We supply machine builders with material transport that they sell along with their lines. Their customers move loaded racks between machines by hand truck, which ties up people and wide aisles. We need a low autonomous mobile transport robot with a lifting deck, and the rack that goes with it. The robot drives under a standing rack, lifts it, carries it to the next machine and sets it down.

It works indoors on dry factory floors, among people who walk past and may put a hand anywhere. It must sense them on all sides, also with a rack on its back. It charges by itself at docks that our customers already own. Plant fitters look after it, so wheels, battery and electronics must come out with ordinary tools. It is a middle-priced product: cost matters, but a stopped line costs the customer more.

| Subject | Target or limit |
|---|---|
| Volume | 400 a year, each with one rack |
| Payload besides the rack | 300 kg; centre up to 100 mm off the middle lengthwise and sideways, up to 650 mm above the floor |
| Speed | 1 m/s |
| Carried rack | feet at least 25 mm off the floor, top at most 450 mm high |
| Lifting time | at most 8 s |
| Turning circle | 900 mm empty, 1,200 mm with rack |
| Floor | 4% ramps; 5 mm sills at a slow run; gentle dips and humps of 10 mm |
| Stop from 1 m/s, level, full load | within 1 m |
| Loss of power | load stays up; robot holds on the ramp |
| Running time, full load | 2 h |
| Mass, robot and rack | at most 100 kg |
| Dock contacts | two, facing the robot's front, 113 and 149 mm above the floor |
| Standard | ISO 3691-4 |

# The design

**What 300 kg asks of a low robot**

I budget 60 kg for the robot and 20 kg for the rack. The pieces add up to nearer 90 kg, so I size the drives for 390 kg. Payload and rack press on the deck with 320 × 9.81 = 3.14 kN.

With rolling friction of 0.02, a 4% ramp needs 390 × 9.81 × 0.06 = 230 N. A start at 0.5 m/s² needs 195 + 77 = 272 N. The off-centre load matters more than the total: it decides the worst caster, the worst lifting corner and whether the nose stays down.

**Turning about its own middle**

A steered drive at one end is simple. But with the fixed axle 283 mm behind the middle, the nose sweeps 666 mm at its corners, a circle of 1.3 m. Two driven wheels on the middle line turn the robot about its centre. A 490 × 740 mm body with 83 mm corners then needs 801 mm, and the rack 1,052 mm over its feet.

**Keeping weight on the drive wheels**

Sprung drive wheels between four fixed casters are the usual answer. The brakes pull 353 N, which at a friction of 0.6 takes 590 N on the wheels. That is most of the empty robot's weight, so little would be left on its casters.

Instead, a rocker on each side carries the drive wheel 155 mm ahead of its pin and the rear caster 128 mm behind it. Wheel load grows with payload: about 16% of a centred load on each drive wheel. The swing of 3° covers a 10 mm hump, which takes up to 2.7°.

The price is that the frame stands on the front casters and the rocker pins, so a hard start can rear it up. With the load 100 mm back, I estimate 294 Nm holding the nose down. The load's 300 kg × 0.505 m above the pins uses that up at 1.9 m/s². Starts are ramped at 0.5, and the drives' peak gives 1.8.

The worst front caster takes 300 × 0.62 × 0.83 = 154 kg, about 170 kg with robot and rack. Where a hump under one side lifts the other one, it carries the whole nose: 300 × 0.62 = 186 kg, or about 216 kg with robot and rack. A brake stop at 0.9 m/s² adds 300 × 0.9 × 0.505 / 0.413 = 330 N, or 34 kg. These 250 kg are too much for a 200 kg caster, so I buy 300 kg casters, all four alike.

**Hub motors**

Geared motors would reach into the middle, where the lift's gearbox stands. A direct-drive motor inside each 170 mm wheel leaves that room free. Each gives 12 Nm rated and 30 Nm peak, together 282 N and 706 N at the floor, and 1 m/s at 112 rpm. A 15 Nm spring-applied brake sits on each.

A wheel carries about 115 kg at worst. Its two ball bearings share this 1.1 kN about equally. The 20 mm C45 axle takes this load 57.5 mm outside its block: 63 Nm over 570 mm³ at the flats is 111 MPa, and 222 MPa in a 2 g bump. This leaves out the notch where the flats end, so the axle's fatigue life is still to be worked out. A dowel and a diamond pin carry weight and torque from block to rocker. With the shell and the block's steel cap off and its leads unplugged, the motor slides out sideways.

**Lifting 50 mm from a flat body**

A vertical screw under each corner of the deck needs four right-angle drives. I lay the screws flat instead. One worm gearbox at each end turns a left-hand and a right-hand Tr16 × 4 screw. Each nut pushes the foot of a pair of 120 mm links; 60 mm links tie their middles to a pivot, so the upper pin rises in a straight line.

The deck rises 20 mm before it meets the rack, and by then the links stand at 39.5°. The nuts push with 1.21 times the load. With about 100 N of deck that is 3.93 kN, and 3.93 kN × 7 mm × 0.25 = 6.9 Nm at the screws, with thread friction at 0.15. Through 20:1 at about 66% efficiency the motor gives 0.52 of its 0.64 Nm. With the load 100 mm toward one end, that worm gearbox sees about 4.9 of its 12 Nm.

The worst corner carries 1.9 kN. In a 2 g bump with the deck up, the long links see about 160 MPa.

**The slot that sees and spares fingers**

Two 270° safety scanners stand back to back over the axle and look out between body and deck. What a post hides from one, the other sees. The white rim hangs from the deck and rises with it, so the slot is 35 mm high at its lowest and 85 mm raised. Openings in the rim's floor stay 25 mm clear of posts, scanners and plug, so fingers aren't crushed there. A 1 mm rubber facing holds the rack: 1.8 m/s² needs a friction of 0.18, which dusty paint on paint may not give.

**Making 400 a year**

Shell and rim are vacuum formed from ABS and routed. Injection tools of this size would not pay at 400. Forming asks for drafted walls and round corners.

The frame is a 6 mm base plate and a 4 mm top plate, laser cut from S355 and joined by aluminium pillars and posts. Rockers are laser-cut S355 plates welded to a short square tube. Brackets are folded sheet. Pins, axles and rods are turned; blocks are milled. The tyre is moulded onto its hub. The rack is 30 mm square steel tube, sawn and welded.

I buy motors, gearboxes, screws, brakes, casters, scanners, drivers and battery.

**Power, leads and safety**

A 25.6 V, 25 Ah lithium iron phosphate pack holds 640 Wh. Its 6 mm² main lead runs through a 40 A fuse. Wheel leads leave through the hollow axles and hang in slack loops. The deck's leads end in one plug, with a bight that takes the stroke.

A safety controller measures the wheels' speed and chooses the scanner fields by it. Two nickel-plated brass bars on the nose meet the dock contacts.

**Assembly and service**

Drive train, linkages and rockers go onto the base plate first, then electronics, harness and top plate. The pivot blocks are screwed down only after each rod has found its place in its post. The battery slides in from the front and the shell drops over it. For service, four M8 screws and one plug free the deck; eight screws and two plugs in the nose then free the shell.

**Check against the brief**

- Volume: all processes suit 400 a year. Cost: not costed.
- Payload: missed by the base plate. Lift and casters cover 300 kg at the worst offset, and a brake stop briefly brings the worst caster to about 200 of its 300 kg. The strength of base plate and keel is to be tested. My estimates disagree, from well below yield to yielding at half the load, so a prototype is loaded before a lot is ordered. Until they agree the worst one counts, and the base plate needs ribs sized by it, out of the 10 kg still free. Their height and their way between wells, casters and electronics are to be worked out. The strength of deck plate and standing rack isn't shown either; both need a sum for the smallest footprint of the load, which the buyer must name.
- Speed: met, 1.0 m/s.
- Carried rack: met, feet 30 mm up and top at 402 mm.
- Lifting time: met, about 5.6 s for 50 mm at 9 mm/s.
- Turning circle: met, 801 and 1,052 mm. Turning from rest at full load needs more than the rated 53 Nm; the peak is 133 Nm. On a very grippy floor it must start its turns rolling.
- Tipping sideways: not shown. A load 100 mm to one side has its centre only 152 − 100 = 52 mm inside the casters, and 650 mm up. A speed limit for curves must be worked out and built into the control; the model has none yet.
- Ramp: met, 230 of 282 N. A start on it takes 425 N, which the peak covers; with the load far forward the wheels may slip, and it must start more gently.
- Sill: to be tested. At 0.3 m/s it has 17.6 J, and the front casters need up to 11 J. It doesn't climb 5 mm from rest.
- Dips and humps: met where they lie across the path; to be tested under a single side, where a front caster can lift. The other one then carries the whole nose, about 216 kg and in a brake stop 250 kg, of its 300 kg. With the load far forward and to one side, a drive wheel can lift instead; keeping course and stopping on the other one are to be tested.
- Stop: to be tested. The brakes alone need 0.55 m; I estimate 0.76 m with reaction and a failed driver.
- Loss of power: met. The screws lock themselves, the lift motor has a brake, and the wheel brakes hold 353 N against 153 N on the ramp. There is no hand crank, so a raised load waits for power.
- Running time: to be tested; even at 250 W it is 2.5 h.
- Mass: to be weighed; 80 kg budgeted, about 90 kg expected. All the changes that this list asks for must share the 10 kg left.
- Dock contacts: met, bars at 113 and 149 mm. Whether the docks' voltage, current, polarity and homing signal suit the robot must be asked of the buyer.
- Service: met as drawn, with hex keys and spanners. Wheels and battery come out once the shell is off, electronics after the top plate's 20 screws.
- Sensing people: met for people on their feet around the empty robot; missed beside a carried rack and for people on the floor. A carried rack's legs hide narrow strips behind them, and someone lying on the floor can stay below the scanners' view, about 250 mm up. Two more safety scanners must look out low from opposite corners of the shell and cover these strips too; their place and height are to be worked out, and the safety controller needs more inputs. The model has neither these scanners nor the base plate's ribs yet, and the robot isn't released without them.
- ISO 3691-4: to be assessed on the prototype, above all the 20 mm gap between deck and rack, which closes as the deck rises, and the slot, which closes to 35 mm as it sinks, where ISO 13854 asks 100 mm for a hand. Whenever the deck moves, the scanner fields reach an arm's length past the rack and stop the lift for anyone they see there; that takes free floor at each machine. For the strips behind the rack's legs and for people on the floor, the lift too needs the two low scanners.

One more weak spot: about 60 kg on the very rear edge of the empty deck tips the robot onto its rocker stops. A catch can't hold it sooner, since a 10 mm dip under the drive wheels needs nearly all of their 3°. So the rear edge needs a sign against sitting or stepping on it, which the model doesn't have yet.

design.py (build123d, millimetres) builds the pieces and their assembly, and ends with product, the parts list, where each made piece names the folder of its shop programs. Its other words: bodies: what moves as one, the first standing still; joins: how the copies of a body hold; joints: a tree, each at 0 in the pose drawn; stops: copies that meet at the end of a range; loops: pins that close a linkage; couples: gears, screws, belts and cables; followers: pushed along until they touch; rolls: how it runs on the floor; cables: drawn only; order: each copy with the way it comes from, and how far; show: about six seconds of the product at work; along: threaded on before the wire is fixed; carries: the load of its use; yearly: how many are made in a year; spec: the ratings, loads, sizes and flows of such a product; drives: what moves each axis; tools: tool points with their payload. Part 1 of 4:

FILE: design.py
"""Low autonomous transport robot with a lifting deck, standing under its rack. The front is -y, the robot's left is +x."""

import math
from functools import cache

from build123d import *


# Threads: pitch, tap drill, clearance hole, countersink
PITCH = {3: 0.5, 4: 0.7, 5: 0.8, 6: 1.0, 8: 1.25}
TAP_DRILL = {3: 2.5, 4: 3.3, 5: 4.2, 6: 5.0, 8: 6.8}
CLEAR = {3: 3.4, 4: 4.5, 5: 5.5, 6: 6.6, 8: 9.0}
SUNK = {4: 9.0, 5: 11.2}
LEAD_IN, EDGE_BREAK, DRILL_POINT = 0.4, 0.3, 0.182  # the point of a 140 degree drill, over its diameter
BUSH_PRESS, BEARING_PRESS, THIN_BEARING_PRESS, KEY_PRESS, RUBBER_GRIP = 0.04, 0.02, 0.01, 0.03, 0.4  # interference of a bush, of an outer ring in its N7 seat, of a thin one in M7, of a key in its P9 seat and of a rubber ring
BRACKET_T, PANEL_T = 2, 3  # folded brackets and panels

# Shell. A plan is half width, half length, corner radius, bow of the sides and bow of the ends; a tier is inset, height and blend.
SHELL_PLAN = (245, 370, 83, 12, 7)
SKIRT_Z, SHELL_WALL, FRAME_TOP = 80, 2.8, 235
SHELL_TOP = FRAME_TOP + SHELL_WALL
SHELL_TIERS = [(0, SKIRT_Z, 0), (3.3, 205, 5), (9.5, 208, 6), (12, 214, 6), (35, SHELL_TOP, 5)]  # the hollow of the ledge is R6 for the forming tool
END_SCREW, CORNER_SCREW = (104, 294), (163, 250)
HEAD_HOLE, WASHER_D, WASHER_T = 9, 14, 1
BAR_Z, BAR_L, BAR_H, BAR_PROUD, BAR_EDGE = (113, 149), 70, 8, 4, 3
TONGUE_L, TONGUE_H, TONGUE_DEEP, TONGUE_PLAY, BAR_SCREW_X, BAR_TAP = 58, 6, 7, 0.5, 20, 6.5
CONTACT_BLOCK, CONTACT_POCKET, LUG_WINDOW, LUG_RING, LUG_BARREL = (66, 14, 8), 5, (22, 8), (6.5, 0.8), (7, 4, 7)
SONAR_X, SONAR_Z, SONAR_D, SONAR_PROUD, BEACON_Z, BEACON_D = 13.5, 187, 16, 2.5, 131, 14
SONAR_CASE, SONAR_HOLE, SONAR_SOCKET, EYE_THREAD, EYE_DEEP = (50, 22, 12), 16.5, (4, 10, 6), 12, 12  # one flat module carries both eyes, and is plugged from the side
PANEL_THREAD, PANEL_HOLE, PANEL_DEEP = 22, 22.5, 34  # IEC 60947-5-1 mounting hole
CONTROL_X, CONTROL_Y, CONTROL_Z = (-84, -122, -160), 345, 168  # main switch, reset button and charging socket at the rear
RELEASE_Z, BLADE_PROUD = 128, 15  # the brake release switch lies under the main switch; both are turned by a blade
CONTROL_W, CONTROL_TOP, CONTROL_FOOT, CONTROL_SCREW = 136, 202, 322, ((-66, -103), 329)  # their panel stands on the frame, so the shell lifts off without them
CONTROL_WINDOW, CONTROL_MIDDLE, CONTROL_WINDOW_R = (124, 100), (-116, 148), 8  # one window takes the hand, with 16 or more round each blade
VENT_L, VENT_W, VENT_X, VENT_Z = 50, 5, (30, 90), (130, 142, 154, 166, 178)

# Rim, posts and deck. The rim hangs from the deck and rises with it, so the slot only opens from 35 to 85 and never closes.
FINGER_GAP = 25  # ISO 13854: inside the rim, what moves stays this far from posts, scanners and plug
RIM_PLAN = (217, 350, 78, 3, 7)
RIM_WALL, RIM_TOP, RIM_PLATE_Z, HANGER_L = 3.1, 316, 304, 28
RIM_Z = RIM_PLATE_Z - HANGER_L - RIM_WALL
RIM_TIERS = [(1.2, RIM_Z, 5), (0, RIM_TOP, 0)]
STOP_Z, STOP_D, STOP_PROUD = 294, 30, 16
LAMP_X, LAMP_Z, LAMP_FACE, LAMP_R, LAMP_PLAY = 111, 296, (56, 17), 4, 0.4
LAMP_FLANGE, LAMP_DEEP = (60, 24, 2), 4
LAMP_BOARD, LAMP_HOLE_X, LAMP_BOARD_Z, LAMP_SPACER = (60, 16), 8, 285.5, 3
RIM_PLATE_T, RIM_PLATE_INSET, RIM_PLATE_FRONT, RIM_PLATE_HOLE, RIM_PLATE_SCREW = 3, 4.3, -312, 26.5, 21
RIM_WINDOW, RIM_WINDOW_AT, RIM_WINDOW_R = (120, 130), (90, 80), 20
TAB_W, TAB_BOTTOM, STOP_NOTCH, HORN_X = 36, 278, (40, 50), 60  # two horns back the wall where the stop button is struck
POST_X, POST_Y, POST_W, POST_R, POST_PLAY = 150, 210, 35, 5, 1
POST_TOP, POST_BORE, POST_SCREW, POST_TAP, POST_BUSH_L = 276, 23, 12.5, 10, 20
DECK_T, DECK_INSET, DECK_HOLE, DECK_HOLE_X, DECK_HOLE_Y, DECK_SCREW, DECK_EYE = 5, 4.5, 18, 187, 285, (13, 18), 15
PINHOLE_D, PINHOLE_AT = 3, (106, 137)
FACING_T, FACING_INSET, FACING_EYE = 1, 0.5, 12
DECK_TOP = RIM_TOP + DECK_T
LOAD_Z = DECK_TOP + FACING_T
FLANGE_D, FLANGE_T, FLANGE_BOSS, FLANGE_H, FLANGE_SOCKET, FLANGE_BORE = 54, 9, 26, 12, 4, 20.6  # each rod finds its place in the bore before its screw is tightened
RIM_SOCKET, RIM_SOCKET_FLANGE, RIM_SOCKET_HOLE, RIM_SOCKET_NUT = (16, 12), (19, 3), (16.3, 24), (19, 3)  # the rim's wiring parts in the middle of the top plate
RIM_PLUG, RIM_PLUG_THREAD, LEAD_LOOP, LEAD_CLAMP, LEAD_CLAMP_Y, LEAD_CLAMP_SCREW, LEAD_CLAMP_EYE = (16, 34), (12, 9), 85, (32, 12, 18), -135, 11, (9, 11)  # IEC 61076-2-101 M12

# Frame
BASE_Z, BASE_T, BASE_INSET = 89, 6, 6
BASE_TOP = BASE_Z + BASE_T
WELL_X, WELL_Y, AXLE_WELL_X, AXLE_WELL_Y, WELL_R = 122, 90, 80, 34, 6  # the wells are open to the side, where the hub motors slide out
CASTER_WELL_X, CASTER_WELL_Y, FORK_WELL_Y, FORK_WELL_D = 103, (246, 320), 294, 90  # room for the rockers' caster seats, and for the forks to swivel when they are up
TOP_T, TOP_INSET, TOP_HALF_L, ACCESS_HOLE = 4, 39, 302, 10
TOP_WINDOWS, TOP_WINDOW_R = {108: (270, 108), 226: (190, 72)}, 20  # by their distance from the axle
TOP_Z = FRAME_TOP - TOP_T
PILLAR_W, PILLAR_Y, PILLAR_TAP = 20, 236, 14
KEEL_T, KEEL_L, KEEL_WEB, KEEL_W, KEEL_SCREW_X, KEEL_SCREW_Y = 3, 510, 53, 96, 40, (150, 243)

# Casters: twin wheels in a ribbed fork
CASTER_X, CASTER_Y, CASTER_D, CASTER_TREAD, CASTER_GAP, CASTER_TRAIL = 152, 283, 75, 22, 2, 25
CHEEK_R, CHEEK_T, CHEEK_RIBS, CASTER_PIN = 31, 5, (22, 32, 42, 52, 62), 8
CROWN_Z, CROWN_L, RACE_D, RACE_Z, KINGPIN_D = (76, 80), 60, 50, 83, 16
CASTER_PLATE, CASTER_HOLES = (84, 64, 3), (34, 24)

# Hub motor; sizes along the axle count outward from the middle of the tyre
TRACK, WHEEL_D, TYRE_W, TYRE_EDGE, HUB_D = 376, 170, 46, 8, 150
AXLE_Z = WHEEL_D / 2
HUB_STEPS = [(54, 35), (20, 38)]
TYRE_RIB_AT, TYRE_RIB_W, TYRE_RIB_DEEP = 8, 6, 1.5  # the tyre is vulcanised on the hub, and fills two grooves in it
HUB_BORE, HUB_MOUTH, HUB_FLOOR, HUB_RECESS, HUB_PCD, HUB_SCREWS, HUB_TAP = 132, -27, 20, (27, 27.7), 141, 6, 9
COVER_D, COVER_T, COVER_FACE, COVER_BOSS, COVER_NECK, COVER_FLATS, COVER_BORE = 149, 3, -25, (66, -15), (38, -41.5), (35, 10.5), 24  # the cover runs 1.5 clear of the brake
OUTER_BEARING, INNER_BEARING, SEAL = (17, 21.2, 30, 7), (20, 27, 42, 12), (20, 30, 5)  # 6903, 6004 and an ISO 6194 lip seal
# 12 Nm rated and 30 Nm peak are 15 and 37 kPa in the air gap. Both wheels pull 282 N and 706 N: with 390 kg that is a 5% ramp, and a 5 mm sill at 0.3 m/s.
STATOR_D, STACK, STACK_AT, WINDING, STATOR_HUB, STATOR_SEAT, STATOR_WEB = 120, 36, -2.5, (40, 57, 21.5), 32, (22, 2, 18.5), 6
ROTOR_BORE, ROTOR_W = 121, 38
AXLE_D, AXLE_FLATS, AXLE_COLLAR, AXLE_BORE, AXLE_SLOT = 20, 16, 26, 11, (10, 15, -6.5)
AXLE_LIP, AXLE_LIP_PLAY = 3, 0.2  # the lower flat is a groove: the cap sits in it, and the axle can't creep out
AXLE_RUN, STATOR_PRESS, HUB_FLOAT, SEAL_PRESS = 19.94, 0.04, 0.2, 0.2  # the axle is ground, and the wheel has end float
RING_SLIDE = 0.02  # f6: the inner rings stand still under their load and slide on by hand, so no press force passes through the balls
WHEEL_LEAD_D, WHEEL_LEAD_AT, GLAND_D = 3, 1.8, 11.7  # four leads in the axle's bore
STATOR_KEY, STATOR_KEY_AT, STATOR_KEY_DEEP = (6, 6, 14), 11, 3.5  # DIN 6885
ENCODER_R, ENCODER_RING, ENCODER_FOOT, ENCODER_SCREW, ENCODER_SEAT, ENCODER_GAP = 27, (60, 48, 3), (32, 10, 3), 12, COVER_BOSS[1] - 1, 0.8
BRAKE_D, BRAKE_T, BRAKE_BORE, BRAKE_RECESS, BRAKE_PCD, BRAKE_DISC = 94, 18, 42, (50, 11.5), 84, (74, 11.5, 3.5)
SPLINE_TEETH, SPLINE_TIP, SPLINE_ROOT, SPLINE_LAND, SPLINE_PLAY, BRAKE_HUB_PRESS = 22, 47.6, 43.6, 2.1, 0.1, 0.06  # DIN 5480 48 x 2: the disc slides on a steel hub, which is pressed over the flats of the cover's neck

# Suspension. On each side a welded rocker carries the drive wheel and the rear caster, and the frame rests on its pin.
# The frame stands on the front casters and these pins. The load's centre may lie 100 from the deck's and 650 above the floor:
# 300 kg there still holds the nose down with 294 Nm, up to 1.9 m/s2; the drives give 1.8 at their peak and the brakes 0.9.
# Of a centred load each drive wheel takes 16%, and each caster 17%. Starts and stops are ramped at 0.5 m/s2.
ROCKER_Y, ROCKER_Z, ROCKER_BOSS, ROCKER_T, ROCKER_SWING = 155, 145, 14, 8, 3  # 3 degrees let the drive wheel follow a bump or dip of 10
ROCKER_PIN, ROCKER_PIN_RUN, ROCKER_GROOVE, ROCKER_BUSH, ROCKER_FLANGE, ROCKER_PLAY = 15, 14.96, (13, 7), 17, (23, 1), 0.5
ROCKER_POST, ROCKER_POST_Y, POST_HEAD_SCREW, POST_FOOT_SCREW, POST_FOOT_TAP = (60, 25), 105, (10, 7), (19, 6), 12  # the pins' blocks are cut from the same bar
PIN_SCREW_HOLE, PIN_SCREW_SUNK, PIN_SCREW_L = 7, 20, 20
DOWEL, DOWEL_X, DOWEL_DEEP, DOWEL_PRESS = (5, 12), 9.5, 8, 0.02  # they square the rockers' blocks to the base plate, and the rear posts locate the top plate
DIAMOND_LAND, DIAMOND_FLANK, DIAMOND_PLAY = 1 / 4, 30, 0.04  # one pin of each pair has a diamond head, which takes up 0.08 either way between the holes; its lands are a quarter of its diameter
CARRIER_X, CARRIER_R, CARRIER_WAIST, CARRIER_SOLE, CARRIER_NOSE = 130.5, 50, (60, 167), (84, 101), (38, 64)  # the wheel twists this plate, so it has no windows
CROSS_TUBE_Y, CROSS_TUBE_Z, CROSS_TUBE_WALL, CROSS_TUBE_R, WELD_LAND = 140, 178, 4, 6, 6
ARM_T, ARM_CHIN, ARM_STEP, ARM_SOLE, ARM_BACK, ARM_END, SEAT_LAND = 10, 128, (240, 108), (256, 309), (256, 160), 113, 4.5
CLAMP_L, CLAMP_W, CLAMP_H, CLAMP_SCREW_Y, CLAMP_SCREW_Z = 28, 56, 32, 21, 25
CLAMP_DOWEL, CLAMP_DOWEL_Z = (6, 14), 10  # a dowel and a diamond pin pass the wheel's weight, thrust and torque to the carrier; the screws only hold the block on
CAP_W, CAP_H, CAP_SCREW_Y, CLAMP_GAP, CLAMP_TAP = 48, 18, 16, 1, 13
REBOUND_D, STOP_SLOT = 22, (49.5, 23)  # the front post's pin, with a rubber ring, runs in the carrier's slot and ends the swing
GUARD_Z, GUARD_ROOF, GUARD_REACH, GUARD_X, GUARD_TAB, GUARD_SCREW = 177, 40, 80, (146, 216), (50, 152), (15, 159)
CARRIER_FACE, CARRIER_BACK = CARRIER_X + ROCKER_T, CARRIER_X - TRACK / 2
CROSS_TUBE_L = ROCKER_POST[0] + 2 * (ROCKER_FLANGE[1] + ROCKER_PLAY)
ROCKER_X, ARM_X, ROCKER_PIN_L = CARRIER_FACE + CROSS_TUBE_L / 2, CARRIER_FACE + CROSS_TUBE_L, CROSS_TUBE_L + 2 * ROCKER_T
CLAMP_AT = CARRIER_BACK - CLAMP_L / 2
AXLE_END = CARRIER_BACK - CLAMP_L - AXLE_LIP_PLAY - AXLE_LIP

# Lift: four straight-line linkages on two pairs of lead screws
STROKE, LINK_L, LINK_W, LINK_T, LINK_ANGLE = 50, 120, 22, 6, 28
PIN_D, PIN_RUN, PIN_PRESS, PIN_COLLAR, PIN_TIP, BUSH_D, BUSH_FLANGE = 12, 11.96, 12.04, 16, 3.2, 14, (20, 1)
CLIP = (9, 18.5, 1.1)  # DIN 6799: groove, outside, thickness
GROOVE_W, END_PLAY = 1.15, 0.4
ROLLER = (12, 17.1, 28, 8)  # 6001
SCREW_Z = BASE_TOP + ROLLER[2] / 2
LONG_LINK_Y = 23
ROLLER_Y = LONG_LINK_Y + LINK_T + END_PLAY
SHORT_LINK_Y = ROLLER_Y + BUSH_FLANGE[1]
TOP_CLIP_Y, SHORT_CLIP_Y, ROLLER_CLIP_Y = ROLLER_Y, SHORT_LINK_Y + LINK_T + END_PLAY, ROLLER_Y + ROLLER[3] + END_PLAY
TRUNNION_D, TRUNNION_L, TRUNNION_FLAT, TRUNNION_HALF = 35, 22, 13, LONG_LINK_Y - BUSH_FLANGE[1] - END_PLAY
NUT_D, NUT_L, NUT_FLANGE, NUT_SCREW_Y = 22, 28, (42, 26, 5), 16
LEAD_D, LEAD, JOURNAL_D, DRIVE_END_D, DRIVE_END, LEAD_TAIL = 16, 4, 10, 11, (3, 25), 14
LEAD_KEY, LEAD_KEY_AT, LEAD_KEY_DEEP = (4, 4, 16), 13.5, 2.5  # DIN 6885
# A corner carries its own thrust, and its screw slides on its key. On the bench a shim ring of 0 to 2 behind the screw's shoulder
# brings each nut to the same gauge with the keyway up, so all four rods rise level. With the rods raised in their posts,
# each corner then finds its place in the base plate's slots and is screwed down.
CORNER_FLOAT, SCREW_SHIM = 1, (16, 10.1, 1)  # DIN 988
# Past the top of the stroke each nut has 4.6, more than a turn, before it meets a buffer on its pivot block; the links are then still 2.3 under the top plate.
# The driver's current limit holds each worm gearbox to its 12 Nm, which the buffers take up softly, so an overrun backs out again.
BUFFER = (24, 17, 15)
PIVOT_BLOCK, PIVOT_BORE, PIVOT_SCREW, PIVOT_TAP, STUB_DEEP = (38, 54, 30), 13, (12, 19), 13, 11
JOURNAL_BUSH, THRUST, THRUST_SEAT = (16, 1.5, 14.5), (24, 9), (24.2, 3)  # ISO 2795 flanged bush; 51100
ROD_D, ROD_RUN, ROD_TAIL, ROD_TAP = 20, 19.96, 12, 15
WORM_BOX, WORM_FOOT, WORM_CENTRES, WORM_SCREW, WORM_RATIO = (42, 70, 83), 35, 25, (14, 22), 10
WORM_HUB = DRIVE_END[1] - CORNER_FLOAT - SCREW_SHIM[2]
SHIM = (42, 60, 1)  # a thicker or thinner one lines the worm gearbox up with its pivot blocks
REDUCER, REDUCER_X, REDUCER_SCREW, REDUCER_RATIO, MOTOR_X = (114, 40, 75), 21, (39, 12), 2, 46
MOTOR_W, MOTOR_L, MOTOR_FLANGE, MOTOR_PCD, MOTOR_PILOT, MOTOR_SHAFT = 60, 115, 8, 70, (50, 3), (14, 30)  # 60 mm servo flange
MOTOR_KEY = (5, 2, 20)  # width, height above the shaft, length
SHAFT_D, SHAFT_RUN, SHAFT_FLAT, STUB_L, COUPLING, SET_SCREW_Y, SET_SCREW_L = 10, 9.97, (4, 14), 20, (25, 32), 11, 8
SHAFT_Z, KEEL_FLOOR, PINION_R = SCREW_Z + WORM_CENTRES, SCREW_Z - WORM_FOOT - SHIM[2], MOTOR_X / (1 + REDUCER_RATIO)
SHAFT_ENDS = (REDUCER[1] / 2 + STUB_L, POST_Y - WORM_BOX[1] / 2 - STUB_L)
SHAFT_L = SHAFT_ENDS[1] - SHAFT_ENDS[0] - 2
RISE = LINK_L * math.sin(math.radians(LINK_ANGLE))
FOOT_X = POST_X - LINK_L * math.cos(math.radians(LINK_ANGLE))
FOOT_TRAVEL = POST_X - math.sqrt(LINK_L**2 - (RISE + STROKE) ** 2) - FOOT_X
ROD_L = RIM_TOP - FLANGE_H + FLANGE_SOCKET - (SCREW_Z + RISE - ROD_TAIL)
SHOULDER_X, THRUST_X = POST_X - PIVOT_BLOCK[0] / 2 - JOURNAL_BUSH[1] - END_PLAY - SCREW_SHIM[2], POST_X + PIVOT_BLOCK[0] / 2 - THRUST_SEAT[1]

# Battery and electrics
BATTERY, BATTERY_Y, BATTERY_POLE_X, BATTERY_POLE_Z, BATTERY_PLUG_X, BATTERY_DATA_X = (280, 82, 124), -298, (-96, -70), 200, 75, 100
TRAY_L, TRAY_LIP, STRAP_W, STRAP_SCREW, BATTERY_PLAY = 330, 10, 44, (156, 14), 1
PAD, PAD_SQUEEZE = (240, 40, 6), 2
PANEL_X, PANEL_Y, PANEL_W, PANEL_TOP, PANEL_FOOT, PANEL_SCREW_X, PANEL_SCREW_Y = 60, 257, 200, 229, 30, (-20, 35, 88), 276
PANEL_NOTCH = (100, 108)  # over the left rocker's caster seat
BOARD, BOARD_T, BOARD_Z, BOARD_HOLE_X, BOARD_HOLE_Y, STANDOFF_L, STANDOFF_D = (180, 64), 1.6, 141, (-85, 0, 85), 27, 8, 4.2
COMPUTER, COMPUTER_Z, COMPUTER_SCREW = (150, 54, 40), 202, (82, 18)
EAR, EAR_T = 14, 3
WHEEL_DRIVER, LIFT_DRIVER, CONTACTOR, SAFETY, FUSE, SPEAKER = (150, 31, 97), (106, 33, 76), (42, 42, 58), (100, 32, 85), (60, 24, 22), (44, 36, 24)
PRECHARGE, DIODE, CONVERTER = (36, 18, 22), (36, 24, 22), (90, 35, 55)
LIMIT, LIMIT_EAR_W, LIMIT_GAP = (12, 26, 19), 18, 2  # each senses a trunnion's tip as it arrives, without touching it
LIMIT_SETTING = 2.5  # each way in their slots: they are set to the stroke after the pivot blocks are screwed down
NOSE_PLUG, NOSE_PLUG_AT = (30, 16, 20), (186, -310)  # where the shell's leads part from the frame's
SHELF, SHELF_R, SHELF_SCREW, SHELF_LEG, SHELF_STUD = (42, 136), 4, (-16, 48), 60, 5  # they keep the harness off the line shaft and the linkage
TIE_SLOT, TIE_X, TIE_Y = (3, 7), 13, (-60, -24, 24, 60)
# The scanners stand back to back over the axle and look to the sides: what a post hides from one, the other sees.
SCANNER_X, SCANNER_BODY, SCANNER_HEAD, SCANNER_HOLE, SCANNER_SCREW = 105, (60, 60, 43), (54, 270), 58, (22, 22)
SCANNER_PLATE, SCANNER_LEG, SCANNER_FEET, SCANNER_SOCKET = (100, 62, 4), 45, [(-42, -22), (-42, 22), (42, 0)], (24, 18)

# Floor sensor under the nose
TOE, TOE_Y, TOE_Z, TOE_WEB_Y = (52, 60, 9), -313, 46, -330
TOE_NECK, TOE_SHOULDER = (44, 60), (88, 67)  # widths and heights between which the bracket flares
TOE_FLANGE_Y, TOE_SCREW, TOE_SENSOR_SCREW = (-358, -292), (13, -350), (13, -310)

# Rack
RACK_W, RACK_L, RACK_H, TUBE, SLAT_X, RAIL_Z = 690, 735, 372, 30, (-188, 0, 188), 146
TUBE_WALL, TUBE_R, WELD_VENT = 2, 2.5, 3
RACK_FOOT, RACK_FOOT_HOLES, RACK_FOOT_R = (54, 72, 4), (20, 28), 4
LEG_L, RAIL_L, CROSS_L, SLAT_L = RACK_H - TUBE - RACK_FOOT[2], RACK_L - 2 * TUBE, RACK_W - 2 * TUBE, (RACK_L - 3 * TUBE) / 2

UP, DOWN, LEFT, RIGHT, FRONT, REAR = (0, 0, 1), (0, 0, -1), (1, 0, 0), (-1, 0, 0), (0, -1, 0), (0, 1, 0)
ON_FLOOR, HANGING = (Align.CENTER, Align.CENTER, Align.MIN), (Align.CENTER, Align.CENTER, Align.MAX)


def grid(x, y, at=(0, 0)):
    return [(at[0] + i * x, at[1] + j * y) for j in (-1, 1) for i in (1, -1)]


def diagonal(x, y, at=(0, 0)):
    return [(at[0] + i * x, at[1] + i * y) for i in (1, -1)]


def ring(pcd, count, start=0):
    return [(pcd / 2 * math.cos(a), pcd / 2 * math.sin(a)) for a in (math.radians(start + 360 * k / count) for k in range(count))]


def facing(point, way):
    """A place whose z points along way."""
    return Location(Plane(origin=point, z_dir=way))


def level(points, z, way=UP):
    return [facing((x, y, z), way) for x, y in points]


def on_wall(plan, tiers, x, z, end=-1):
    """A place on the bowed front (end -1) or rear of a cover: z points out of the wall and y up it."""
    half_w, half_l, corner, side_bow, end_bow = plan
    (i0, z0, _), (i1, z1, _) = tiers[:2]
    slope = (i1 - i0) / (z1 - z0)
    full = ((half_w - corner - side_bow) ** 2 + end_bow**2) / (2 * end_bow) + corner
    radius = full - i0 - slope * (z - z0)
    depth = math.sqrt(radius**2 - x**2)
    return Location(Plane((x, end * (half_l - full + depth), z), x_dir=(-end * depth, x, 0), z_dir=(x, end * depth, slope * radius)))


# Hole patterns that several pieces share
POSTS, ROCKER_POSTS, CASTERS = grid(POST_X, POST_Y), grid(ROCKER_X, ROCKER_POST_Y), grid(CASTER_X, CASTER_Y)
ROCKER_BLOCKS = diagonal(ROCKER_X, 0, (0, ROCKER_Y))
ROCKER_PINS = ROCKER_POSTS[:2] + ROCKER_BLOCKS
PILLARS = grid(CASTER_X + CASTER_HOLES[0], CASTER_Y - CASTER_HOLES[1])[:2] + grid(CASTER_X + CASTER_HOLES[0], PILLAR_Y)[2:]
FRONT_CASTER_SCREWS, REAR_CASTER_SCREWS = ([p for c in pair for p in grid(*CASTER_HOLES, c) if p not in PILLARS] for pair in (CASTERS[:2], CASTERS[2:]))
HEAD_SCREWS = [p for c in ROCKER_POSTS for p in grid(*POST_HEAD_SCREW, c)]
FOOT_SCREWS = [p for c in ROCKER_POSTS + ROCKER_BLOCKS for p in grid(*POST_FOOT_SCREW, c)]
HEAD_DOWELS, FOOT_DOWELS = ROCKER_POSTS[2:], [p for c in ROCKER_POSTS[2:] + ROCKER_BLOCKS for p in diagonal(DOWEL_X, 0, c)]
POST_SCREWS = [p for c in POSTS for p in grid(POST_SCREW, POST_SCREW, c)]
RIM_PLATE_SCREWS = [p for c in POSTS for p in diagonal(RIM_PLATE_SCREW, 0, c)]
DECK_SCREWS = [p for c in POSTS for p in grid(*DECK_SCREW, c)]
HANGERS = [(DECK_HOLE_X, 0), (-DECK_HOLE_X, 0), (0, DECK_HOLE_Y), (0, -DECK_HOLE_Y)]
PINHOLES, LEAD_CLAMP_SCREWS = [p for r in PINHOLE_AT for p in diagonal(r, 0) + diagonal(0, r)], diagonal(LEAD_CLAMP_SCREW, 0, (0, LEAD_CLAMP_Y))
SHELL_SCREWS = grid(*END_SCREW) + grid(*CORNER_SCREW)
PIVOT_SCREWS = [p for c in POSTS for p in diagonal(*PIVOT_SCREW, c)]
KEEL_SCREWS = [p for y in KEEL_SCREW_Y for p in grid(KEEL_SCREW_X, y)]
WORM_SCREWS = [p for y in (-POST_Y, POST_Y) for p in grid(*WORM_SCREW, (0, y))]
REDUCER_SCREWS = grid(*REDUCER_SCREW, (REDUCER_X, 0))
STRAP_SCREWS = grid(*STRAP_SCREW, (0, BATTERY_Y))
PANEL_SCREWS = [(x, PANEL_SCREW_Y) for x in PANEL_SCREW_X]
CONTROL_SCREWS = [(x, CONTROL_SCREW[1]) for x in CONTROL_SCREW[0]]
SHELF_HOLES, BAR_HOLES = [(SHELF_SCREW[0], s * SHELF_SCREW[1]) for s in (1, -1)], diagonal(BAR_SCREW_X, 0)
TOE_SCREWS = [(s * TOE_SCREW[0], TOE_SCREW[1]) for s in (1, -1)]
TOE_SENSOR_SCREWS = [(s * TOE_SENSOR_SCREW[0], TOE_SENSOR_SCREW[1]) for s in (1, -1)]
SCANNERS = diagonal(SCANNER_X, 0)
SCANNER_LEGS = [(s * (SCANNER_X - y), s * x) for s in (1, -1) for x, y in SCANNER_FEET]
BOARD_HOLES = [(x, s * BOARD_HOLE_Y) for x in BOARD_HOLE_X for s in (1, -1)]
PANEL_STANDOFFS = [(PANEL_X + x, BOARD_Z + z) for x, z in BOARD_HOLES]
COMPUTER_SCREWS = grid(*COMPUTER_SCREW, (PANEL_X, COMPUTER_Z))
LAMP_SCREWS = [(s * LAMP_X + k * LAMP_HOLE_X, LAMP_BOARD_Z) for s in (1, -1) for k in (1, -1)]
HUB_HOLES, BRAKE_HOLES = ring(HUB_PCD, HUB_SCREWS), ring(BRAKE_PCD, 3, 90)
CLAMP_HOLES, CLAMP_DOWELS = (diagonal(CLAMP_SCREW_Y, 0, (0, z)) for z in (CLAMP_SCREW_Z, CLAMP_DOWEL_Z))
CAP_HOLES = [CAP_SCREW_Y, -CAP_SCREW_Y]
ROCKER_EYE = (ROCKER_Y, ROCKER_Z - AXLE_Z)
GUARD_HOLES = [(s * GUARD_SCREW[0], GUARD_SCREW[1] - AXLE_Z) for s in (1, -1)]
VENTS = [(x, z) for x in VENT_X for z in VENT_Z]

# Units that stand on the base plate, each on two screws
WHEEL_DRIVER_AT, LIFT_DRIVER_AT = Pos(-56, 0, BASE_TOP) * Rot(0, 0, 90), Pos(66, 97, BASE_TOP) * Rot(0, 0, 90)
CONTACTOR_AT, SAFETY_AT, FUSE_AT, SPEAKER_AT = Pos(-56, 116, BASE_TOP), Pos(-110, 102, BASE_TOP) * Rot(0, 0, 90), Pos(-76, -110, BASE_TOP), Pos(128, -149, BASE_TOP)
PRECHARGE_AT, DIODE_AT, CONVERTER_AT = (Pos(x, y, BASE_TOP) * Rot(0, 0, 90) for x, y in ((-83, 62), (204, -160), (108, 102)))
LIMITS_AT = [Pos(-FOOT_X - t, -POST_Y + ROLLER_CLIP_Y + PIN_TIP + LIMIT_GAP + LIMIT[1] / 2, BASE_TOP) for t in (-PIN_D / 2, FOOT_TRAVEL + PIN_D / 2)]
NOSE_PLUGS_AT = [Pos(s * NOSE_PLUG_AT[0], NOSE_PLUG_AT[1], BASE_TOP) * Rot(0, 0, 90) for s in (1, -1)]
SHELVES_AT = [Pos(x, y, BASE_TOP + SHELF_LEG) * Rot(0, 0, turn) for x, y, turn in ((-8, -90, 0), (-8, 90, 0), (-64, POST_Y, 180))]
SHELF_LEGS = [tuple((at * Pos(p)).position)[:2] for at in SHELVES_AT for p in SHELF_HOLES]
UNITS = [(WHEEL_DRIVER_AT, WHEEL_DRIVER), (LIFT_DRIVER_AT, LIFT_DRIVER), (CONTACTOR_AT, CONTACTOR), (SAFETY_AT, SAFETY), (CONVERTER_AT, CONVERTER), (FUSE_AT, FUSE), (SPEAKER_AT, SPEAKER), (PRECHARGE_AT, PRECHARGE), (DIODE_AT, DIODE), *[(at, NOSE_PLUG) for at in NOSE_PLUGS_AT]]
UNIT_SCREWS = [tuple((at * Pos(s * (size[0] + EAR) / 2, 0)).position)[:2] for at, size in UNITS for s in (1, -1)]
LIMIT_SCREWS = [tuple((at * Pos(s * (LIMIT[0] + EAR) / 2, 0)).position)[:2] for at in LIMITS_AT for s in (1, -1)]
BASE_TAPPED = {5: FRONT_CASTER_SCREWS + KEEL_SCREWS, 4: STRAP_SCREWS + PANEL_SCREWS + CONTROL_SCREWS + TOE_SCREWS + UNIT_SCREWS + SHELF_LEGS, 3: LIMIT_SCREWS}
BASE_CLEAR = {6: FOOT_SCREWS, 5: PILLARS + REDUCER_SCREWS}
HARNESS_AT, CABLE_BUSH_WALL, CABLE_BUSH_L, CABLE_BUSH_LIP = (-171, -340), 0.5, 6, (14, 1)  # the floor sensor's lead, and the bushes round it and the wheel leads

# Fittings in the covers
BARS_AT = [on_wall(SHELL_PLAN, SHELL_TIERS, 0, z) for z in BAR_Z]
SONAR_AT = on_wall(SHELL_PLAN, SHELL_TIERS, 0, SONAR_Z)
EYES_AT = [SONAR_AT * Pos(p) for p in diagonal(SONAR_X, 0)]
BEACON_AT = on_wall(SHELL_PLAN, SHELL_TIERS, 0, BEACON_Z)
CONTROLS_AT = [Location(Plane((x, CONTROL_Y, z), x_dir=RIGHT, z_dir=REAR)) for x, z in [*[(x, CONTROL_Z) for x in CONTROL_X], (CONTROL_X[0], RELEASE_Z)]]
STOP_AT = on_wall(RIM_PLAN, RIM_TIERS, 0, STOP_Z)
LAMPS_AT = [on_wall(RIM_PLAN, RIM_TIERS, s * LAMP_X, LAMP_Z) for s in (1, -1)]

# Middle lines of the folded pieces
KEEL_LINE = [(s * x, z) for s in (-1, 1) for x, z in [(KEEL_W / 2, BASE_Z - KEEL_T / 2), (KEEL_WEB / 2, BASE_Z - KEEL_T / 2), (KEEL_WEB / 2, KEEL_FLOOR - KEEL_T / 2)][::-s]]
TRAY_LINE = [(s * ((BATTERY[1] + BRACKET_T) / 2 + BATTERY_PLAY), z) for s in (-1, 1) for z in [TRAY_LIP, BRACKET_T / 2][::-s]]
STRAP_LEG, STRAP_TOP = (BATTERY[0] + BRACKET_T) / 2 + BATTERY_PLAY, BATTERY[2] + PAD[2] - PAD_SQUEEZE + BRACKET_T / 2
STRAP_LINE = [(s * x, z) for s in (-1, 1) for x, z in [(TRAY_L / 2, BRACKET_T / 2), (STRAP_LEG, BRACKET_T / 2), (STRAP_LEG, STRAP_TOP)][::-s]]
PANEL_LINE = [(PANEL_Y, PANEL_TOP), (PANEL_Y, BASE_TOP + PANEL_T / 2), (PANEL_Y + PANEL_FOOT, BASE_TOP + PANEL_T / 2)]
CONTROL_LINE = [(CONTROL_FOOT, BASE_TOP + PANEL_T / 2), (CONTROL_Y - PANEL_T / 2, BASE_TOP + PANEL_T / 2), (CONTROL_Y - PANEL_T / 2, CONTROL_TOP)]
TOE_LINE = [(TOE_FLANGE_Y[0], BASE_Z - BRACKET_T / 2), (TOE_WEB_Y, BASE_Z - BRACKET_T / 2), (TOE_WEB_Y, TOE_Z + TOE[2] + BRACKET_T / 2), (TOE_FLANGE_Y[1], TOE_Z + TOE[2] + BRACKET_T / 2)]
GUARD_LINE = [(s * y, z) for s in (-1, 1) for y, z in [(GUARD_REACH, GUARD_Z + GUARD_ROOF - GUARD_REACH), (GUARD_ROOF, GUARD_Z)][::-s]]
GUARD_TAB_LINE = [(GUARD_X[0], GUARD_Z), (CARRIER_FACE + BRACKET_T / 2, GUARD_Z), (CARRIER_FACE + BRACKET_T / 2, GUARD_TAB[1])]
TAB_Y = RIM_PLATE_FRONT - 3 * RIM_PLATE_T
TAB_LINE = [(RIM_PLATE_FRONT, RIM_PLATE_Z + RIM_PLATE_T / 2), (TAB_Y, RIM_PLATE_Z + RIM_PLATE_T / 2), (TAB_Y, TAB_BOTTOM)]


def beside(line, gap):
    """The polyline that runs gap to the left of line."""
    ways = [(Vector(b) - Vector(a)).normalized() for a, b in zip(line, line[1:])]
    lefts = [Vector(-w.Y, w.X) for w in [ways[0], *ways, ways[-1]]]
    return [tuple(Vector(p) + (a + b) * (gap / (1 + a.dot(b))))[:2] for p, a, b in zip(line, lefts, lefts[1:])]


def turns(line):
    """Degrees to the left at each inner corner of a polyline."""
    angles = [math.degrees(math.atan2(b[1] - a[1], b[0] - a[0])) for a, b in zip(line, line[1:])]
    return [(b - a + 180) % 360 - 180 for a, b in zip(angles, angles[1:])]


def folded(line, thickness, plane):
    """The section of a sheet folded along line, with an inner radius of one thickness."""
    sides = {s: beside(line, s * thickness / 2) for s in (1, -1)}
    with BuildSketch(plane) as section:
        with BuildLine():
            Polyline(*sides[-1], *sides[1][::-1], close=True)
        make_face()
        for s, side in sides.items():
            for corner, turn in zip(side[1:], turns(line)):
                fillet(section.vertices().sort_by_distance(corner)[0], thickness * (1 if turn * s > 0 else 2))
    return section.sketch


def half_section(points):
    """Radii and heights of a turned piece, to revolve about z."""
    with BuildSketch(Plane.XZ) as section:
        with BuildLine():
            Polyline(*points, close=True)
        make_face()
    return section.sketch


def outline(plan, inset=0):
    """A plan with bowed sides and ends and round corners."""
    half_w, half_l, corner, side_bow, end_bow = plan
    cx, cy, r = half_w - corner - side_bow, half_l - corner - end_bow, corner - inset
    a, b = 2 * math.atan(side_bow / cy), 2 * math.atan(end_bow / cx)
    sx, sy, ex, ey = cx + r * math.cos(a), cy + r * math.sin(a), cx + r * math.sin(b), cy + r * math.cos(b)
    with BuildSketch() as sketch:
        with BuildLine():
            for s in (1, -1):
                ThreePointArc((s * sx, -s * sy), (s * (half_w - inset), 0), (s * sx, s * sy))
                RadiusArc((s * sx, s * sy), (s * ex, s * ey), -r)
                ThreePointArc((s * ex, s * ey), (0, s * (half_l - inset)), (-s * ex, s * ey))
                RadiusArc((-s * ex, s * ey), (-s * sx, s * sy), -r)
        make_face()
    return sketch.sketch


def tiered(plan, tiers):
    """The solid through a plan's tiers, blended at each."""
    with BuildPart() as solid:
        loft([Pos(0, 0, z) * outline(plan, inset).face() for inset, z, _ in tiers], ruled=True)
        for _, z, blend in tiers:
            if blend:
                fillet([e for e in solid.edges() if abs(e.start_point().Z - z) + abs(e.end_point().Z - z) < 0.01], blend)
    return solid.part


def room(tiers, wall):
    """The tiers of the room inside a cover, given from its open edge to its closed face; they run 1 past the edge."""
    (i0, z0, _), (i1, z1, _) = tiers[:2]
    up = 1 if z1 > z0 else -1
    line = [(i0 - (i1 - i0) / abs(z1 - z0), z0 - up), *[t[:2] for t in tiers[1:]], (tiers[-1][0] + 50, tiers[-1][1])]
    blends = [0] + [t[2] + math.copysign(wall, turn * up) for t, turn in zip(tiers[1:], turns(line))]
    return [(*p, blend) for p, blend in zip(beside(line, -up * wall), blends)]


def bore(places, d, depth, lead_in=0):
    """Holes into the piece in hand, against each place's z."""
    with Locations(*places):
        Cylinder(d / 2, depth, align=HANGING, mode=Mode.SUBTRACT)
        if lead_in:
            Cone(d / 2, d / 2 + lead_in, lead_in, align=HANGING, mode=Mode.SUBTRACT)


def tap(places, size, depth):
    """Blind tapped holes, drilled three pitches deeper."""
    bore(places, size, depth)
    bore(places, TAP_DRILL[size], depth + 3 * PITCH[size])


def countersink(places, size, depth):
    bore(places, CLEAR[size], depth, (SUNK[size] - CLEAR[size]) / 2)


def circles(points, d):
    """Holes in the sketch in hand."""
    with Locations(*points):
        Circle(d / 2, mode=Mode.SUBTRACT)


# Covers
def make_shell():
    with BuildPart() as shell:
        add(tiered(SHELL_PLAN, SHELL_TIERS))
        add(tiered(SHELL_PLAN, room(SHELL_TIERS, SHELL_WALL)), mode=Mode.SUBTRACT)
        with BuildSketch(Plane.XY.offset(SHELL_TOP)):
            with Locations(*POSTS):
                RectangleRounded(POST_W + POST_PLAY, POST_W + POST_PLAY, POST_R)
            for points, d in ((SCANNERS, SCANNER_HOLE), ([(0, 0)], RIM_SOCKET_HOLE[1]), (HEAD_SCREWS, HEAD_HOLE), (SHELL_SCREWS, CLEAR[4])):
                with Locations(*points):
                    Circle(d / 2)
        extrude(amount=2 * SHELL_WALL, both=True, mode=Mode.SUBTRACT)
        with BuildSketch(Plane.XZ.offset(SHELL_PLAN[1])):
            with Locations(*[(0, z) for z in BAR_Z]):
                SlotOverall(TONGUE_L + TONGUE_PLAY, TONGUE_H + TONGUE_PLAY)
        extrude(amount=-20, mode=Mode.SUBTRACT)
        with BuildSketch(Plane.XZ.offset(-SHELL_PLAN[1])):  # vents and the window of the controls
            with Locations(*VENTS):
                SlotOverall(VENT_L, VENT_W)
            with Locations(CONTROL_MIDDLE):
                RectangleRounded(*CONTROL_WINDOW, CONTROL_WINDOW_R)
        extrude(amount=25, mode=Mode.SUBTRACT)
        bore([at * Pos(0, 0, 1) for at in EYES_AT], SONAR_HOLE, 2 * SHELL_WALL)
        bore([BEACON_AT * Pos(0, 0, 1)], EYE_THREAD + 0.3, 2 * SHELL_WALL)
    return shell.part


def rim_openings():
    """The openings in the rim's floor: name, shape and places."""
    around_post, around_plug = POST_W + 2 * FINGER_GAP, RIM_PLUG[0] + 2 * FINGER_GAP
    return [
        ("post openings", RectangleRounded(around_post, around_post, POST_R + FINGER_GAP, mode=Mode.PRIVATE), POSTS),
        ("scanner openings", Circle(SCANNER_HEAD[0] / 2 + FINGER_GAP, mode=Mode.PRIVATE), SCANNERS),
        ("opening for plug and leads", SlotCenterToCenter(LEAD_LOOP, around_plug, rotation=90, mode=Mode.PRIVATE), [(0, -LEAD_LOOP / 2)]),
    ]


def make_rim():
    openings = rim_openings()
    with BuildPart() as rim:
        add(tiered(RIM_PLAN, RIM_TIERS))
        add(tiered(RIM_PLAN, room(RIM_TIERS[::-1], RIM_WALL)), mode=Mode.SUBTRACT)
        with BuildSketch(Plane.XY.offset(RIM_Z)):
            for _, shape, points in openings:
                with Locations(*points):
                    add(shape)
            with Locations(*HANGERS):
                Circle(CLEAR[4] / 2)
        extrude(amount=2 * RIM_WALL, both=True, mode=Mode.SUBTRACT)
        with BuildSketch(Plane.XZ.offset(RIM_PLAN[1])):
            with Locations((LAMP_X, LAMP_Z), (-LAMP_X, LAMP_Z)):
                RectangleRounded(LAMP_FACE[0] + 2 * LAMP_PLAY, LAMP_FACE[1] + LAMP_PLAY, LAMP_R)
        extrude(amount=-20, mode=Mode.SUBTRACT)
        bore([STOP_AT * Pos(0, 0, 1)], PANEL_HOLE, 2 * RIM_WALL)
    return rim.part


def make_deck():
    with BuildPart() as deck:
        with BuildSketch():
            add(outline(RIM_PLAN, DECK_INSET))
            circles(HANGERS, DECK_HOLE)
            circles(POSTS, DECK_EYE)
            circles(PINHOLES, PINHOLE_D)
        extrude(amount=DECK_T)
        countersink(level(DECK_SCREWS, DECK_T), 5, DECK_T)
    return deck.part


def make_deck_facing():
    with BuildPart() as facing_sheet:
        with BuildSketch():
            add(outline(RIM_PLAN, DECK_INSET + FACING_INSET))
            for points, d in ((HANGERS, DECK_HOLE), (POSTS, DECK_EYE), (DECK_SCREWS, FACING_EYE), (PINHOLES, PINHOLE_D)):
                circles(points, d)
        extrude(amount=FACING_T)
    return facing_sheet.part


def rim_plate_face():
    with BuildSketch() as face:
        add(outline(RIM_PLAN, RIM_PLATE_INSET))
        with Locations(*[(s * (HORN_X + RIM_PLAN[0] / 2), RIM_PLATE_FRONT) for s in (1, -1)]):
            RectangleRounded(RIM_PLAN[0], RIM_PLAN[1], RIM_PLATE_T, align=(Align.CENTER, Align.MAX), mode=Mode.SUBTRACT)
        with Locations((0, -RIM_PLAN[1])):
            RectangleRounded(STOP_NOTCH[0], 2 * STOP_NOTCH[1], RIM_PLATE_T, mode=Mode.SUBTRACT)
        fillet([v for v in face.vertices() if round(abs(v.X), 3) in (HORN_X, STOP_NOTCH[0] / 2) and v.Y < TAB_Y - RIM_PLATE_T], RIM_PLATE_T)
        circles(POSTS, RIM_PLATE_HOLE)
        circles(HANGERS + RIM_PLATE_SCREWS + LEAD_CLAMP_SCREWS, CLEAR[4])
        with Locations(*grid(*RIM_WINDOW_AT)):
            RectangleRounded(*RIM_WINDOW, RIM_WINDOW_R, mode=Mode.SUBTRACT)
    return face.sketch


def make_rim_plate():
    with BuildPart() as plate:
        extrude(Pos(0, 0, RIM_PLATE_Z) * rim_plate_face(), amount=RIM_PLATE_T, dir=UP)
        for x in (LAMP_X, -LAMP_X):
            extrude(folded(TAB_LINE, RIM_PLATE_T, Plane.YZ.offset(x)), amount=TAB_W / 2, both=True)
        bore([facing((x, TAB_Y - RIM_PLATE_T / 2, z), FRONT) for x, z in LAMP_SCREWS], 3, RIM_PLATE_T)
    return plate.part


def make_lamp_window():
    with BuildPart() as window:
        with BuildSketch():
            RectangleRounded(*LAMP_FLANGE[:2], LAMP_R)
        extrude(amount=-LAMP_FLANGE[2])
        with BuildSketch():
            RectangleRounded(*LAMP_FACE, LAMP_R)
        extrude(amount=LAMP_DEEP)
    return window.part


def make_charging_bar():
    with BuildPart() as bar:
        with BuildSketch():
            SlotOverall(BAR_L, BAR_H)
        extrude(amount=BAR_PROUD)
        fillet(bar.edges().group_by(Axis.Z)[-1], BAR_EDGE)
        with BuildSketch():
            SlotOverall(TONGUE_L, TONGUE_H)
        extrude(amount=-TONGUE_DEEP)
        tap(level([*BAR_HOLES, (0, 0)], -TONGUE_DEEP, DOWN), 3, BAR_TAP)
    return bar.part

def make_contact_block():
    with BuildPart() as block:
        Box(*CONTACT_BLOCK, align=HANGING)
        with BuildSketch():
            SlotOverall(TONGUE_L + TONGUE_PLAY, TONGUE_H + TONGUE_PLAY)
        extrude(amount=-CONTACT_POCKET, mode=Mode.SUBTRACT)
        with BuildSketch():
            SlotOverall(*LUG_WINDOW)
        extrude(amount=-CONTACT_BLOCK[2], mode=Mode.SUBTRACT)
        bore(level(BAR_HOLES, 0), CLEAR[3], CONTACT_BLOCK[2])
    return block.part


# Frame
def make_base_plate():
    with BuildPart() as plate:
        with BuildSketch() as face:
            add(outline(SHELL_PLAN, BASE_INSET))
            for s in (1, -1):
                with Locations((s * SHELL_PLAN[0], 0)):
                    RectangleRounded(2 * (SHELL_PLAN[0] - WELL_X), 2 * WELL_Y, WELL_R, mode=Mode.SUBTRACT)
                with Locations((s * WELL_X, 0)):
                    RectangleRounded(2 * (WELL_X - AXLE_WELL_X), 2 * AXLE_WELL_Y, WELL_R, mode=Mode.SUBTRACT)
                with Locations((0, s * POST_Y)):
                    RectangleRounded(WORM_BOX[0] + 4, WORM_BOX[1] + 4, 3, mode=Mode.SUBTRACT)
                with Locations((s * SHELL_PLAN[0], sum(CASTER_WELL_Y) / 2)):
                    RectangleRounded(2 * (SHELL_PLAN[0] - CASTER_WELL_X), CASTER_WELL_Y[1] - CASTER_WELL_Y[0], WELL_R, mode=Mode.SUBTRACT)
            fillet([v for v in face.vertices() if abs(v.X) > ARM_X and round(v.Y, 3) in (-WELL_Y, WELL_Y, *CASTER_WELL_Y)], WELL_R)
            circles(diagonal(CASTER_X, 0, (0, FORK_WELL_Y)), FORK_WELL_D)
            with Locations(*PIVOT_SCREWS):
                SlotCenterToCenter(2 * CORNER_FLOAT, CLEAR[6], mode=Mode.SUBTRACT)
            circles(ROCKER_PINS, PIN_SCREW_HOLE)
            circles(FOOT_DOWELS, DOWEL[0])
            circles([HARNESS_AT], AXLE_BORE)
            for size, points in BASE_CLEAR.items():
                circles(points, CLEAR[size])
            for size, points in BASE_TAPPED.items():
                circles(points, size)
        extrude(amount=BASE_T)
    return plate.part


def make_top_plate():
    with BuildPart() as plate:
        with BuildSketch():
            add(outline(SHELL_PLAN, TOP_INSET))
            Rectangle(2 * SHELL_PLAN[0], 2 * TOP_HALF_L, mode=Mode.INTERSECT)
            for y, window in TOP_WINDOWS.items():
                with Locations(*diagonal(0, y)):
                    RectangleRounded(*window, TOP_WINDOW_R, mode=Mode.SUBTRACT)
            circles(SCANNERS, SCANNER_HOLE)
            circles([(0, 0)], RIM_SOCKET_HOLE[0])
            circles(HEAD_DOWELS, DOWEL[0])
            circles(STRAP_SCREWS[2:], ACCESS_HOLE)
            circles(POSTS, ROD_D + 1)
            circles(HEAD_SCREWS + POST_SCREWS, CLEAR[4])
            circles(SHELL_SCREWS, 4)
        extrude(amount=TOP_T)
        countersink(level(PILLARS, TOP_T), 5, TOP_T)
        countersink(level(SCANNER_LEGS, TOP_T), 4, TOP_T)
    return plate.part


def make_pillar():
    with BuildPart() as pillar:
        Box(PILLAR_W, PILLAR_W, TOP_Z - BASE_TOP, align=ON_FLOOR)
        tap(level([(0, 0)], 0, DOWN) + level([(0, 0)], TOP_Z - BASE_TOP), 5, PILLAR_TAP)
    return pillar.part


def make_keel():
    with BuildPart() as keel:
        extrude(folded(KEEL_LINE, KEEL_T, Plane.XZ), amount=KEEL_L / 2, both=True)
        bore(level(KEEL_SCREWS, BASE_Z) + level(WORM_SCREWS, KEEL_FLOOR), CLEAR[5], KEEL_T)
    return keel.part


def make_shim():
    with BuildPart() as shim:
        with BuildSketch():
            RectangleRounded(*SHIM[:2], 3)
            circles(grid(*WORM_SCREW), CLEAR[5])
        extrude(amount=SHIM[2])
    return shim.part


def make_post():
    with BuildPart() as post:
        with BuildSketch():
            RectangleRounded(POST_W, POST_W, POST_R)
        extrude(amount=POST_TOP - FRAME_TOP)
        bore(level([(0, 0)], POST_TOP - FRAME_TOP) + level([(0, 0)], 0, DOWN), POST_BORE, POST_TOP - FRAME_TOP, LEAD_IN)
        tap(level(grid(POST_SCREW, POST_SCREW), 0, DOWN), 4, POST_TAP)
    return post.part


def make_battery_tray():
    with BuildPart() as tray:
        extrude(folded(TRAY_LINE, BRACKET_T, Plane.YZ), amount=TRAY_L / 2, both=True)
        bore(level(grid(*STRAP_SCREW), BRACKET_T), CLEAR[4], BRACKET_T)
    return tray.part


def make_battery_strap():
    with BuildPart() as strap:
        extrude(folded(STRAP_LINE, BRACKET_T, Plane.XZ), amount=STRAP_W / 2, both=True)
        bore(level(grid(*STRAP_SCREW), BRACKET_T), CLEAR[4], BRACKET_T)
    return strap.part


def make_battery_pad():
    with BuildPart() as pad:
        Box(*PAD, align=ON_FLOOR)
    return pad.part


def make_board_bracket():
    with BuildPart() as bracket:
        extrude(folded(PANEL_LINE, PANEL_T, Plane.YZ.offset(PANEL_X)), amount=PANEL_W / 2, both=True)
        with BuildSketch(Plane.XZ.offset(-PANEL_Y)), Locations(PANEL_NOTCH):
            RectangleRounded(PANEL_W, PANEL_W, PANEL_T, align=(Align.MIN, Align.MAX))
        extrude(amount=PANEL_FOOT, both=True, mode=Mode.SUBTRACT)
        bore(level(PANEL_SCREWS, BASE_TOP + PANEL_T), CLEAR[4], PANEL_T)
        for points, d in ((PANEL_STANDOFFS, STANDOFF_D), (COMPUTER_SCREWS, 3)):
            bore([facing((x, PANEL_FACE, z), REAR) for x, z in points], d, PANEL_T)
    return bracket.part


def make_control_panel():
    with BuildPart() as panel:
        extrude(folded(CONTROL_LINE, PANEL_T, Plane.YZ.offset(CONTROL_MIDDLE[0])), amount=CONTROL_W / 2, both=True)
        bore(level(CONTROL_SCREWS, BASE_TOP + PANEL_T), CLEAR[4], PANEL_T)
        bore(CONTROLS_AT, PANEL_HOLE, PANEL_T)
    return panel.part


def make_shelf():
    with BuildPart() as shelf:
        with BuildSketch():
            RectangleRounded(*SHELF, SHELF_R)
            circles(SHELF_HOLES, CLEAR[4])
            with Locations(*[(s * TIE_X, y) for s in (1, -1) for y in TIE_Y]):
                SlotOverall(*TIE_SLOT[::-1], rotation=90, mode=Mode.SUBTRACT)
        extrude(amount=BRACKET_T)
    return shelf.part


TOE_FLARE = [(w / 2, z) for w, z in ((TOE_NECK[0], TOE_Z), TOE_NECK, TOE_SHOULDER, (TOE_SHOULDER[0], BASE_Z))]


def make_toe_bracket():
    with BuildPart() as bracket:
        extrude(folded(TOE_LINE, BRACKET_T, Plane.YZ), amount=TOE_SHOULDER[0] / 2, both=True)
        with BuildSketch(Plane.XZ):
            with BuildLine():
                Polyline(*TOE_FLARE, *[(-x, z) for x, z in TOE_FLARE[::-1]], close=True)
            make_face()
        extrude(amount=SHELL_PLAN[1], mode=Mode.INTERSECT)
        bore(level(TOE_SCREWS, BASE_Z), CLEAR[4], BRACKET_T)
        bore(level(TOE_SENSOR_SCREWS, TOE_Z + TOE[2] + BRACKET_T), CLEAR[3], BRACKET_T)
    return bracket.part


def make_scanner_plate():
    with BuildPart() as plate:
        with BuildSketch():
            RectangleRounded(*SCANNER_PLATE[:2], SCANNER_PLATE[2])
            circles(SCANNER_FEET + grid(*SCANNER_SCREW), CLEAR[4])
        extrude(amount=-SCANNER_PLATE[2])
    return plate.part


def make_control_board():
    with BuildPart() as board:
        with BuildSketch():
            Rectangle(*BOARD)
            circles(BOARD_HOLES, 3.2)
        extrude(amount=BOARD_T)
    return board.part


def make_lamp_board():
    with BuildPart() as board:
        with BuildSketch():
            Rectangle(*LAMP_BOARD)
            circles(diagonal(LAMP_HOLE_X, 0), 3.2)
        extrude(amount=BOARD_T)
    return board.part


# Drive wheels: z is the axle, pointing outward, and y is up
def hub_outside():
    """From the middle of the outer face to the mouth."""
    (r1, z1), (r2, z2), rim = *HUB_STEPS, TYRE_W / 2
    return [(0, z2), (r2 - 1.5, z2), (r2, z2 - 1.5), (r2, z1), (r1 - 2, z1), (r1, z1 - 2), (r1, rim), (HUB_D / 2, rim), (HUB_D / 2, HUB_MOUTH + EDGE_BREAK), (HUB_D / 2 - EDGE_BREAK, HUB_MOUTH)]


def hub_inside():
    """From the mouth to the floor behind the outer bearing."""
    r, seat, floor = HUB_BORE / 2, (OUTER_BEARING[2] - THIN_BEARING_PRESS) / 2, HUB_FLOOR + OUTER_BEARING[3] + HUB_FLOAT
    return [(r + LEAD_IN, HUB_MOUTH), (r, HUB_MOUTH + LEAD_IN), (r, HUB_FLOOR), (seat + LEAD_IN, HUB_FLOOR), (seat, HUB_FLOOR + LEAD_IN), (seat, floor), (HUB_RECESS[0] / 2, floor), (HUB_RECESS[0] / 2, HUB_RECESS[1]), (0, HUB_RECESS[1])]


TYRE_RIBS = [s * TYRE_RIB_AT - TYRE_RIB_W / 2 for s in (1, -1)]


def tyre_ribs(mode):
    """The two rings by which the rubber is keyed to the hub."""
    seat, floor = HUB_D / 2, HUB_D / 2 - TYRE_RIB_DEEP
    for z in TYRE_RIBS:
        revolve(half_section([(floor, z), (seat, z), (seat, z + TYRE_RIB_W), (floor, z + TYRE_RIB_W)]), Axis.Z, mode=mode)


def make_hub():
    with BuildPart() as hub:
        revolve(half_section(hub_outside() + hub_inside()), Axis.Z)
        tyre_ribs(Mode.SUBTRACT)
        tap(level(HUB_HOLES, HUB_MOUTH, DOWN), 4, HUB_TAP)
    return hub.part


def cover_profiles():
    """Outside and bore of the cover's motor side, then of its brake side, each from that end inward."""
    pilot, seat, neck, back = (HUB_BORE - 0.05) / 2, (INNER_BEARING[2] - BEARING_PRESS) / 2, (COVER_NECK[0] + BRAKE_HUB_PRESS) / 2, HUB_MOUTH - COVER_T
    boss, top, rim = COVER_BOSS[0] / 2, COVER_BOSS[1], COVER_D / 2
    floor, end, seal, recess = top - INNER_BEARING[3], COVER_NECK[1], SEAL[1] / 2, (ENCODER_RING[0] + 0.06) / 2
    return (
        [(boss - LEAD_IN, top), (boss, top - LEAD_IN), (boss, COVER_FACE), (pilot - LEAD_IN, COVER_FACE), (pilot, COVER_FACE - LEAD_IN), (pilot, HUB_MOUTH), (rim - EDGE_BREAK, HUB_MOUTH), (rim, HUB_MOUTH - EDGE_BREAK), (rim, back + EDGE_BREAK)],
        [(recess, top), (recess, ENCODER_SEAT), (seat + LEAD_IN, ENCODER_SEAT), (seat, ENCODER_SEAT - LEAD_IN), (seat, floor), (seat - 4, floor), (seat - 4, floor - 1), (COVER_BORE / 2, floor - 1), (COVER_BORE / 2, end + SEAL[2])],
        [(neck - LEAD_IN, end), (neck, end + LEAD_IN), (neck, back), (rim - EDGE_BREAK, back), (rim, back + EDGE_BREAK)],
        [(seal + LEAD_IN, end), (seal, end + LEAD_IN), (seal, end + SEAL[2]), (COVER_BORE / 2, end + SEAL[2])],
    )


def make_hub_cover():
    motor_out, motor_in, brake_out, brake_in = cover_profiles()
    with BuildPart() as cover:
        revolve(half_section(motor_out + brake_out[-2::-1] + brake_in + motor_in[-2::-1]), Axis.Z)
        with BuildSketch(Plane.XY.offset(COVER_NECK[1])):
            Circle(COVER_NECK[0])
            Rectangle(2 * COVER_NECK[0], COVER_FLATS[0] + BRAKE_HUB_PRESS, mode=Mode.SUBTRACT)
        extrude(amount=COVER_FLATS[1], mode=Mode.SUBTRACT)
        bore(level(HUB_HOLES, HUB_MOUTH), CLEAR[4], COVER_T)
    return cover.part
